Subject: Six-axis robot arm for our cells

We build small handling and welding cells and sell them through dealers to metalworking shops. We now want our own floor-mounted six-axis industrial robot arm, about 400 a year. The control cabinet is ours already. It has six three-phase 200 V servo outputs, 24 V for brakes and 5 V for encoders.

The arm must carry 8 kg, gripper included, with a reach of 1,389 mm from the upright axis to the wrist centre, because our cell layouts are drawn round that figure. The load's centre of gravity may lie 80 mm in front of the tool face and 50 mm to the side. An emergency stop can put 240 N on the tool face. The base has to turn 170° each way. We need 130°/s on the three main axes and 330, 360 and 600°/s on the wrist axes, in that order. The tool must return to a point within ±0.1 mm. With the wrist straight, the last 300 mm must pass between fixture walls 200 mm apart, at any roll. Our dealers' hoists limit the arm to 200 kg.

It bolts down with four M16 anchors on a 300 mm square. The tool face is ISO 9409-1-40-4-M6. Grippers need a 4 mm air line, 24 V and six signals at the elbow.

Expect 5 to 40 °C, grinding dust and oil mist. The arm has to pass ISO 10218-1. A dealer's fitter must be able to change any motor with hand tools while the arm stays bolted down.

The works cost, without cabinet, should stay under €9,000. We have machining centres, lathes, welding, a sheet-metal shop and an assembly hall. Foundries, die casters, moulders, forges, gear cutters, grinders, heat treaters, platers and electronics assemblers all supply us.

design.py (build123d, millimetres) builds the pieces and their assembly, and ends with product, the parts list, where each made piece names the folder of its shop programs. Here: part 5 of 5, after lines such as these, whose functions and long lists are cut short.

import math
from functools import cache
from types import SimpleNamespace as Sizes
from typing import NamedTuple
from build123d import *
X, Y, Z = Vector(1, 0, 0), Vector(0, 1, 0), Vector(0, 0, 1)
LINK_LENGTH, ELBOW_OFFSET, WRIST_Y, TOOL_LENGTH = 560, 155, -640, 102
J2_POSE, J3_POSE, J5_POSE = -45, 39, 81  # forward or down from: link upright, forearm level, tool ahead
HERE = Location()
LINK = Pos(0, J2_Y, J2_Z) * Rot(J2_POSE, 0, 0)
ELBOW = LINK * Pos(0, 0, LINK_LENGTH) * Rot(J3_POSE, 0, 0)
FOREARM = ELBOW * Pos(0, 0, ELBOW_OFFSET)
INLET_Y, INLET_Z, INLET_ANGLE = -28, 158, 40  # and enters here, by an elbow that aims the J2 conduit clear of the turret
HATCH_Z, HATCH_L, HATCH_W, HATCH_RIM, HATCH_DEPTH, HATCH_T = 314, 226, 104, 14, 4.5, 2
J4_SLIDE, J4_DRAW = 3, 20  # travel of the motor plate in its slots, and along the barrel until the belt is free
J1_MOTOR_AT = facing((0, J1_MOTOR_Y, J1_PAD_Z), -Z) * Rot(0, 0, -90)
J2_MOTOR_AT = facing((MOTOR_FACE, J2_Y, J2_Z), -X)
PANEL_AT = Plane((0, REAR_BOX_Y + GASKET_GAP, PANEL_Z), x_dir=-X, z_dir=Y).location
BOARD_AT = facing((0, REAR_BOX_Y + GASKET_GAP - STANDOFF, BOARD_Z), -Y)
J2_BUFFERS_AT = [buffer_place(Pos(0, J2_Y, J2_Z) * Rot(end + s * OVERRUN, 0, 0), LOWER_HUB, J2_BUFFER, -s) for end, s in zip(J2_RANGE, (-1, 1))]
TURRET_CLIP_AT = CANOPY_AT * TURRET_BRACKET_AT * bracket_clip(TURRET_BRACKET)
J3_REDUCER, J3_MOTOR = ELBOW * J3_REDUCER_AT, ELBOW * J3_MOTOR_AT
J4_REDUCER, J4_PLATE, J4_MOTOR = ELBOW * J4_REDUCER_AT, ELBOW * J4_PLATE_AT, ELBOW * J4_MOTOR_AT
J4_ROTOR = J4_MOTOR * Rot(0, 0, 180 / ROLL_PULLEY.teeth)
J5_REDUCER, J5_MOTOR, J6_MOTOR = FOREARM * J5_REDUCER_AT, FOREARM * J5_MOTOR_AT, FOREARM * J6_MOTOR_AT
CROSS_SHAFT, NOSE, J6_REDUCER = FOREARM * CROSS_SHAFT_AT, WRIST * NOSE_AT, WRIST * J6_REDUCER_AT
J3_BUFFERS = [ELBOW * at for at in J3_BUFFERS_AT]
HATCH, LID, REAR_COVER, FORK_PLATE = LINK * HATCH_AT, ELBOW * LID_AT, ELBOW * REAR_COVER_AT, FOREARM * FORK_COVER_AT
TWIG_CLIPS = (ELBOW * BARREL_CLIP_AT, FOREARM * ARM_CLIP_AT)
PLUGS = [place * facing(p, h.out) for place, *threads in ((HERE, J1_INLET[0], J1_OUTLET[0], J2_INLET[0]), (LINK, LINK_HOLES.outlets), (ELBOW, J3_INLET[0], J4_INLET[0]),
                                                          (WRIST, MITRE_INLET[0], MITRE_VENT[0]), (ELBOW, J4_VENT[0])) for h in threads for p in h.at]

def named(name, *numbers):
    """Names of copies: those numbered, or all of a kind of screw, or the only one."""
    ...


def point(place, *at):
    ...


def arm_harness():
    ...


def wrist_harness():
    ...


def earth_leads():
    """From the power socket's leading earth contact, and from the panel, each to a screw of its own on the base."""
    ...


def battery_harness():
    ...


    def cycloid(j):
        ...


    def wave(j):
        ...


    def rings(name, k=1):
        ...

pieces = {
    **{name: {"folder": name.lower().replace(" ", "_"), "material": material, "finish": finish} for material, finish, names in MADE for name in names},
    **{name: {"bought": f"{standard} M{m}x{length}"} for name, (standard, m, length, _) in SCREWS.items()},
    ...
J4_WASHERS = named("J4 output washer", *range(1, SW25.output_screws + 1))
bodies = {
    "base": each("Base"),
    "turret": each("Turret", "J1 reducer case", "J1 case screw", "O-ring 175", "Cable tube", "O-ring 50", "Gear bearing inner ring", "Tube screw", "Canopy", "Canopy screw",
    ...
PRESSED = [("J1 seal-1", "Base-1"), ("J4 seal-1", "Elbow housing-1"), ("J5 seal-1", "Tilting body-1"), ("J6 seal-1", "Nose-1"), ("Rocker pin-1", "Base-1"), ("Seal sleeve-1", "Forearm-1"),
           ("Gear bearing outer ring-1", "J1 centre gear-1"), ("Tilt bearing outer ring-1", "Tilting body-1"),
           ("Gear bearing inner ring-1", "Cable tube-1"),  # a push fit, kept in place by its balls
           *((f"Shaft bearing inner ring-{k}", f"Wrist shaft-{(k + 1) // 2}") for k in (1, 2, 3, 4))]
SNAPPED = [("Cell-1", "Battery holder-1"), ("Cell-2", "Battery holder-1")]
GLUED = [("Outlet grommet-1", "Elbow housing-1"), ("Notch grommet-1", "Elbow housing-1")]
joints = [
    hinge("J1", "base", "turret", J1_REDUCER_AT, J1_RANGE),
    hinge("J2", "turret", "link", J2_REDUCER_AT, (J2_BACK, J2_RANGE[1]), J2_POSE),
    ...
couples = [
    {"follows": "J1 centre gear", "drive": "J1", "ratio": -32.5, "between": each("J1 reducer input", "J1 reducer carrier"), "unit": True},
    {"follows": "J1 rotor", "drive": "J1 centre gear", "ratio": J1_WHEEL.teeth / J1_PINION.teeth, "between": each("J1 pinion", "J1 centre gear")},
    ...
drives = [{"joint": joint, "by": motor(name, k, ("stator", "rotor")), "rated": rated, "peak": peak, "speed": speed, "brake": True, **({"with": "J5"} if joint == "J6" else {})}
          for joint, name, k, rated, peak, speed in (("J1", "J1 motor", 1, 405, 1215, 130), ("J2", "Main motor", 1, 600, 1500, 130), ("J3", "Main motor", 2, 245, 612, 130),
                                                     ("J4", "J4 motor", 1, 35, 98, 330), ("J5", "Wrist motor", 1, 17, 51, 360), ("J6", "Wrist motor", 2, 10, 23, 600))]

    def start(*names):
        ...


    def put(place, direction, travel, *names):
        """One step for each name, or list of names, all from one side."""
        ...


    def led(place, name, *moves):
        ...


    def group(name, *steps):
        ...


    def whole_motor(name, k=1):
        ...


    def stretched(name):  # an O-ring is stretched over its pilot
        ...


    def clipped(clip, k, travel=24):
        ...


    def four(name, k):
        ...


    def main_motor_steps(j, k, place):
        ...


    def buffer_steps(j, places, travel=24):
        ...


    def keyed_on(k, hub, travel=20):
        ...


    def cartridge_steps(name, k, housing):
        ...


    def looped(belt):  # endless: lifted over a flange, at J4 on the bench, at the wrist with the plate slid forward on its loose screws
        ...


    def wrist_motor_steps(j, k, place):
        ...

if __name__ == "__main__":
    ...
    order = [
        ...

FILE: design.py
        start("Base"), *put(HERE, Z, 110, "J1 seal", "@rocker"), *put(HERE, Y, 160, "Rocker pin"), *put(PLUGS[1], Z, 12, "Grease plug-2"), *put(HERE, -Z, 20, named("Earth screw", 1, 2, 3)),
        group("J1 reducer", start(*cycloid("J1")), *put(HERE, Z, 40, "J1 centre gear", "J1 gear screw", rings("Gear")), stretched("O-ring 175-1"), *put(HERE, -Z, 10, "O-ring 104")),
        group("turret", start("Turret"), *put(HERE, -Z, 70, "@J1 reducer", "J1 case screw"), *buffer_steps("J2", J2_BUFFERS_AT), *put(PLUGS[2], Z, 12, "Grease plug-3")),
        *put(HERE, Z, 110, "@turret"), *put(HERE, -Z, 50, "J1 carrier screw"),
        group("cable tube", start("Cable tube"), stretched("O-ring 50-1")),
        *put(HERE, Z, 340, "@cable tube", "Tube screw", "Grease plug-1"),
        group("J1 motor", whole_motor("J1 motor"), stretched("O-ring 90-1"), *put(J1_MOTOR_AT, X, 10, "Main key-1"), *put(J1_MOTOR_AT, Z, 45, "J1 pinion", "Pinion washer", "J1 pinion screw")),
        *put(HERE, Z, 250, "@J1 motor", "J1 motor screw"), *put(HERE, Z, 20, "Canopy", "Canopy screw", "Turret bracket", named("Bracket screw", 1, 2)), *put(HERE, Z, 200, "Standpipe"),
        group("J2 reducer", start(*cycloid("J2")[:2]), stretched("O-ring 145-1"), *put(HERE, -X, 10, "O-ring 122")),
        group("link", start("Link"), *put(HERE, X, 70, "Earth screw-5")),
        *put(HERE, -X, 70, "@J2 reducer", "J2 case screw", "@link"), *put(HERE, X, 135, "J2 hub screw"), *main_motor_steps("J2", 1, J2_MOTOR_AT),
        *cartridge_steps("cross", 1, "Bearing cartridge"), *cartridge_steps("J6", 2, "J6 cartridge"),
        group("nose", start("Nose"), *put(NOSE, Z, 10, "J6 seal")),
        group("tilting body", start("Tilting body"), *put(HERE, X, 12, rings("Tilt")), *put(HERE, -X, 12, "J5 seal"), *put(PLUGS[7], Z, 12, "Grease plug-8"), *put(PLUGS[8], Z, 12, "Grease plug-9")),
        group("forearm", start("Forearm"), *put(FOREARM, Y, 15, "Seal sleeve", "Guard tube")),
        group("J3 reducer", start(*cycloid("J3")[:2]), stretched("O-ring 106-1"), *put(HERE, -X, 10, "O-ring 86")),
        group("J4 reducer", start(*wave("J4")), *put(J4_REDUCER, -Z, 20, "J4 input pulley", "J4 pulley screw")),
        group("J4 motor", whole_motor("J4 motor"), *put(J4_MOTOR, Z, 30, "J4 motor plate"), *put(J4_MOTOR, -Z, 120, "J4 motor screw"),
              *put(J4_ROTOR, X, 10, "J4 key"), *put(J4_ROTOR, Z, 30, "J4 motor pulley"), *put(J4_ROTOR, X, 20, "J4 set screw"), looped("J4 belt")),
        group("upper arm", start("Elbow housing"), *put(HERE, -X, 70, "@J3 reducer", "J3 case screw"), *buffer_steps("J3", J3_BUFFERS),
              *put(J4_REDUCER, Z, 80, "@J4 reducer", "J4 case screw"),
              # The motor brings its belt along, and with its last move pushes it onto the input pulley, which has no flanges.
              led(J4_PLATE, "@J4 motor", (0, 0, -J4_DRAW), (-25, 16, 0), (0, 0, -350)), *put(J4_PLATE, -Z, 290, "J4 plate screw"), *put(J4_REDUCER, Z, 80, "J4 seal", "@forearm"),
              *put(J4_REDUCER, Z, 460, J4_WASHERS, "J4 output screw"), *put(ELBOW, Y, 50, "Barrel bracket", named("Bracket screw", 3, 4), ["Tool socket", "Air union-2"], "Grease plug-6"),
              *put(PLUGS[6], Z, 12, "Grease plug-7"), *put(PLUGS[9], Z, 12, "Grease plug-10"), *put(HERE, X, 110, "Clip post"),
              *clipped("Wrist clip-2", 7, 80), *clipped("Wrist clip-1", 6), *put(TWIG_CLIPS[0], -Z, 12, "Clip nut-2"),
              *put(J4_REDUCER, Z, 180, "Fork gasket", "Fork cover", "Fork cover screw", "@tilting body"), *put(HERE, -X, 40, wave("J5"), "J5 case screw"), *put(HERE, X, 100, "J5 output screw"),
              *put(NOSE, Z, 60, "@J6 cartridge"), *keyed_on(7, wave("J6"), 30), *put(NOSE, Z, 45, "J6 case screw", "@nose", "Nose screw", "O-ring 16", "Tool flange", "Flange screw"),
              *put(HERE, X, 50, "@cross cartridge", "Cartridge screw"),
              *wrist_motor_steps("J5", 1, J5_MOTOR), *wrist_motor_steps("J6", 2, J6_MOTOR)),
        *put(HERE, X, 40, "@upper arm"), *put(HERE, X, 135, "J3 hub screw"), *main_motor_steps("J3", 2, J3_MOTOR), *put(HERE, -X, 12, named("Grease plug", 4, 5)),
        *clipped("Trunk clip-1", 1), *put(HERE, Z, 20, "Trunk gland"), *put(HERE, Z, 110, "Gland screw"),
        *put(HERE, X, 20, "Conduit elbow"), led(LINK, "Gland nut-1", (-15, 0, 0), (0, -INLET_Y, HATCH_Z - INLET_Z), (70, 0, 0)),
        *clipped("Conduit clip-1", 2), *put(TURRET_CLIP_AT, -Z, 12, "Clip nut-1"), *(step for k in (1, 2, 3) for step in clipped(f"Arm clip-{k}", k + 2)),
        group("panel", start("Connector panel"), *put(PANEL_AT, Z, 35, ["Power socket", "Power insert"], ["Base socket", "Socket insert"], "Socket screw", "Air union-1"),
              *put(BOARD_AT, Z, 15, "Earth screw-4", named("Standoff", 1, 2, 3, 4), "Encoder board", "Board screw")),
        *put(HERE, Z, 14, "Battery holder", "Holder screw", named("Cell", 1, 2)), *put(PANEL_AT, Z, 40, "Panel gasket", "@panel", "Panel screw"),
        *put(HERE, -X, 25, "Outlet grommet"), *put(ELBOW, Y, 20, "Notch grommet"),
        *(led(HERE, name, (0, 0, 18), (0, 100, 0)) for name in ("Battery gasket-1", "Side cover-1")), led(HERE, four("Cover screw", 1), (0, 0, 36), (0, 110, 0)),
        *put(HERE, X, 30, "Side cover-2", four("Cover screw", 2), "Link hatch", "Hatch screw", "Cheek gasket-2", "Cheek cover-2", named("Cheek screw", *range(7, 13))),
        *put(HERE, -X, 30, "Side cover-3", four("Cover screw", 3), "Lid gasket", "Box lid", "Lid screw", "Cheek gasket-1", "Cheek cover-1", named("Cheek screw", *range(1, 7))),
        *put(REAR_COVER, Z, 80, "Rear gasket", "Rear cover", "Rear cover screw"),
    ]

    def reach(j1, j2, j3, j4, j6, seconds):
        return {"move": {"J1": j1, "J2": j2 - J2_POSE, "J3": j3 - J3_POSE, "J4": j4, "J5": 90 - j2 - j3 - J5_POSE, "J6": j6}, "seconds": seconds}

    product = {
        "name": "Six-axis industrial robot arm, 8 kg, 1389 mm",
        "yearly": 400,
        "pieces": pieces,
        "bodies": bodies,
        "joins": [[*pair, kind] for kind, pairs in (("press", PRESSED), ("snap", SNAPPED), ("glue", GLUED)) for pair in pairs],
        "joints": joints,
        "couples": couples,
        "drives": drives,
        "tools": [{"on": "Tool flange-1", "at": point(NOSE, 0, 0, TOOL_LENGTH), "payload_kg": 8}],
        # All rails come from the cabinet, which switches and fuses them, through the two sockets on the base:
        #   six three-phase 200 V outputs of its servo drives, on U, V and W to motors of 5.5, 6.5, 6.5, 1.6, 1 and 1 A; the drives limit the peaks to 16.5, 16, 8.5, 4.5, 3 and 2.2 A,
        #   which give the peak torques: J1 and J2 have 40 A pins and AWG14, the others 10 A pins;
        #   six 24 V brake outputs, 0.8 A at most, in the same plugs. Earth comes by the power socket's leading contact to the base, and from there to panel, link and every motor;
        #   5 V, 0.6 A, to the encoder board, which fuses it and passes it with an RS-485 pair to each encoder by a screened cable; the screens go on to panel and signal socket;
        #   24 V, 0.5 A and six signals to the tool socket, by a screened cable. Two 3.6 V cells on the base keep the turn counts, through a 100 mA fuse and a diode.
        # The stop buttons on cabinet and pendant open its contactors: the drives lose power and the springs shut all brakes. The arm has no fan.
        "harnesses": [arm_harness(), wrist_harness(), *earth_leads(), battery_harness()],
        "order": order,
        "show": [reach(-80, 20, 10, 0, 0, 1.2), reach(-80, 45, 15, 0, 90, 0.7), reach(-60, 5, -5, 0, 90, 0.7), reach(10, -10, -30, 180, -90, 1.1),
                 reach(95, 25, -5, 0, -270, 1.1), reach(95, 52, -2, 0, -270, 0.6), reach(0, J2_POSE, J3_POSE, 0, 0, 1.3)],
        "stands": False,
        "mounted": ["Base-1"],
        "spec": {"grams": 180000,
                 "mates": [["Tool flange-1", "PCD 40"], ["Base-1", "holes 300"]],
                 "loads": [{"on": "Tool flange-1", "newtons": 240, "way": [0, 0, -1], "at": point(NOSE, 0, 0, TOOL_LENGTH)}]},  # the payload at 3 g
    }
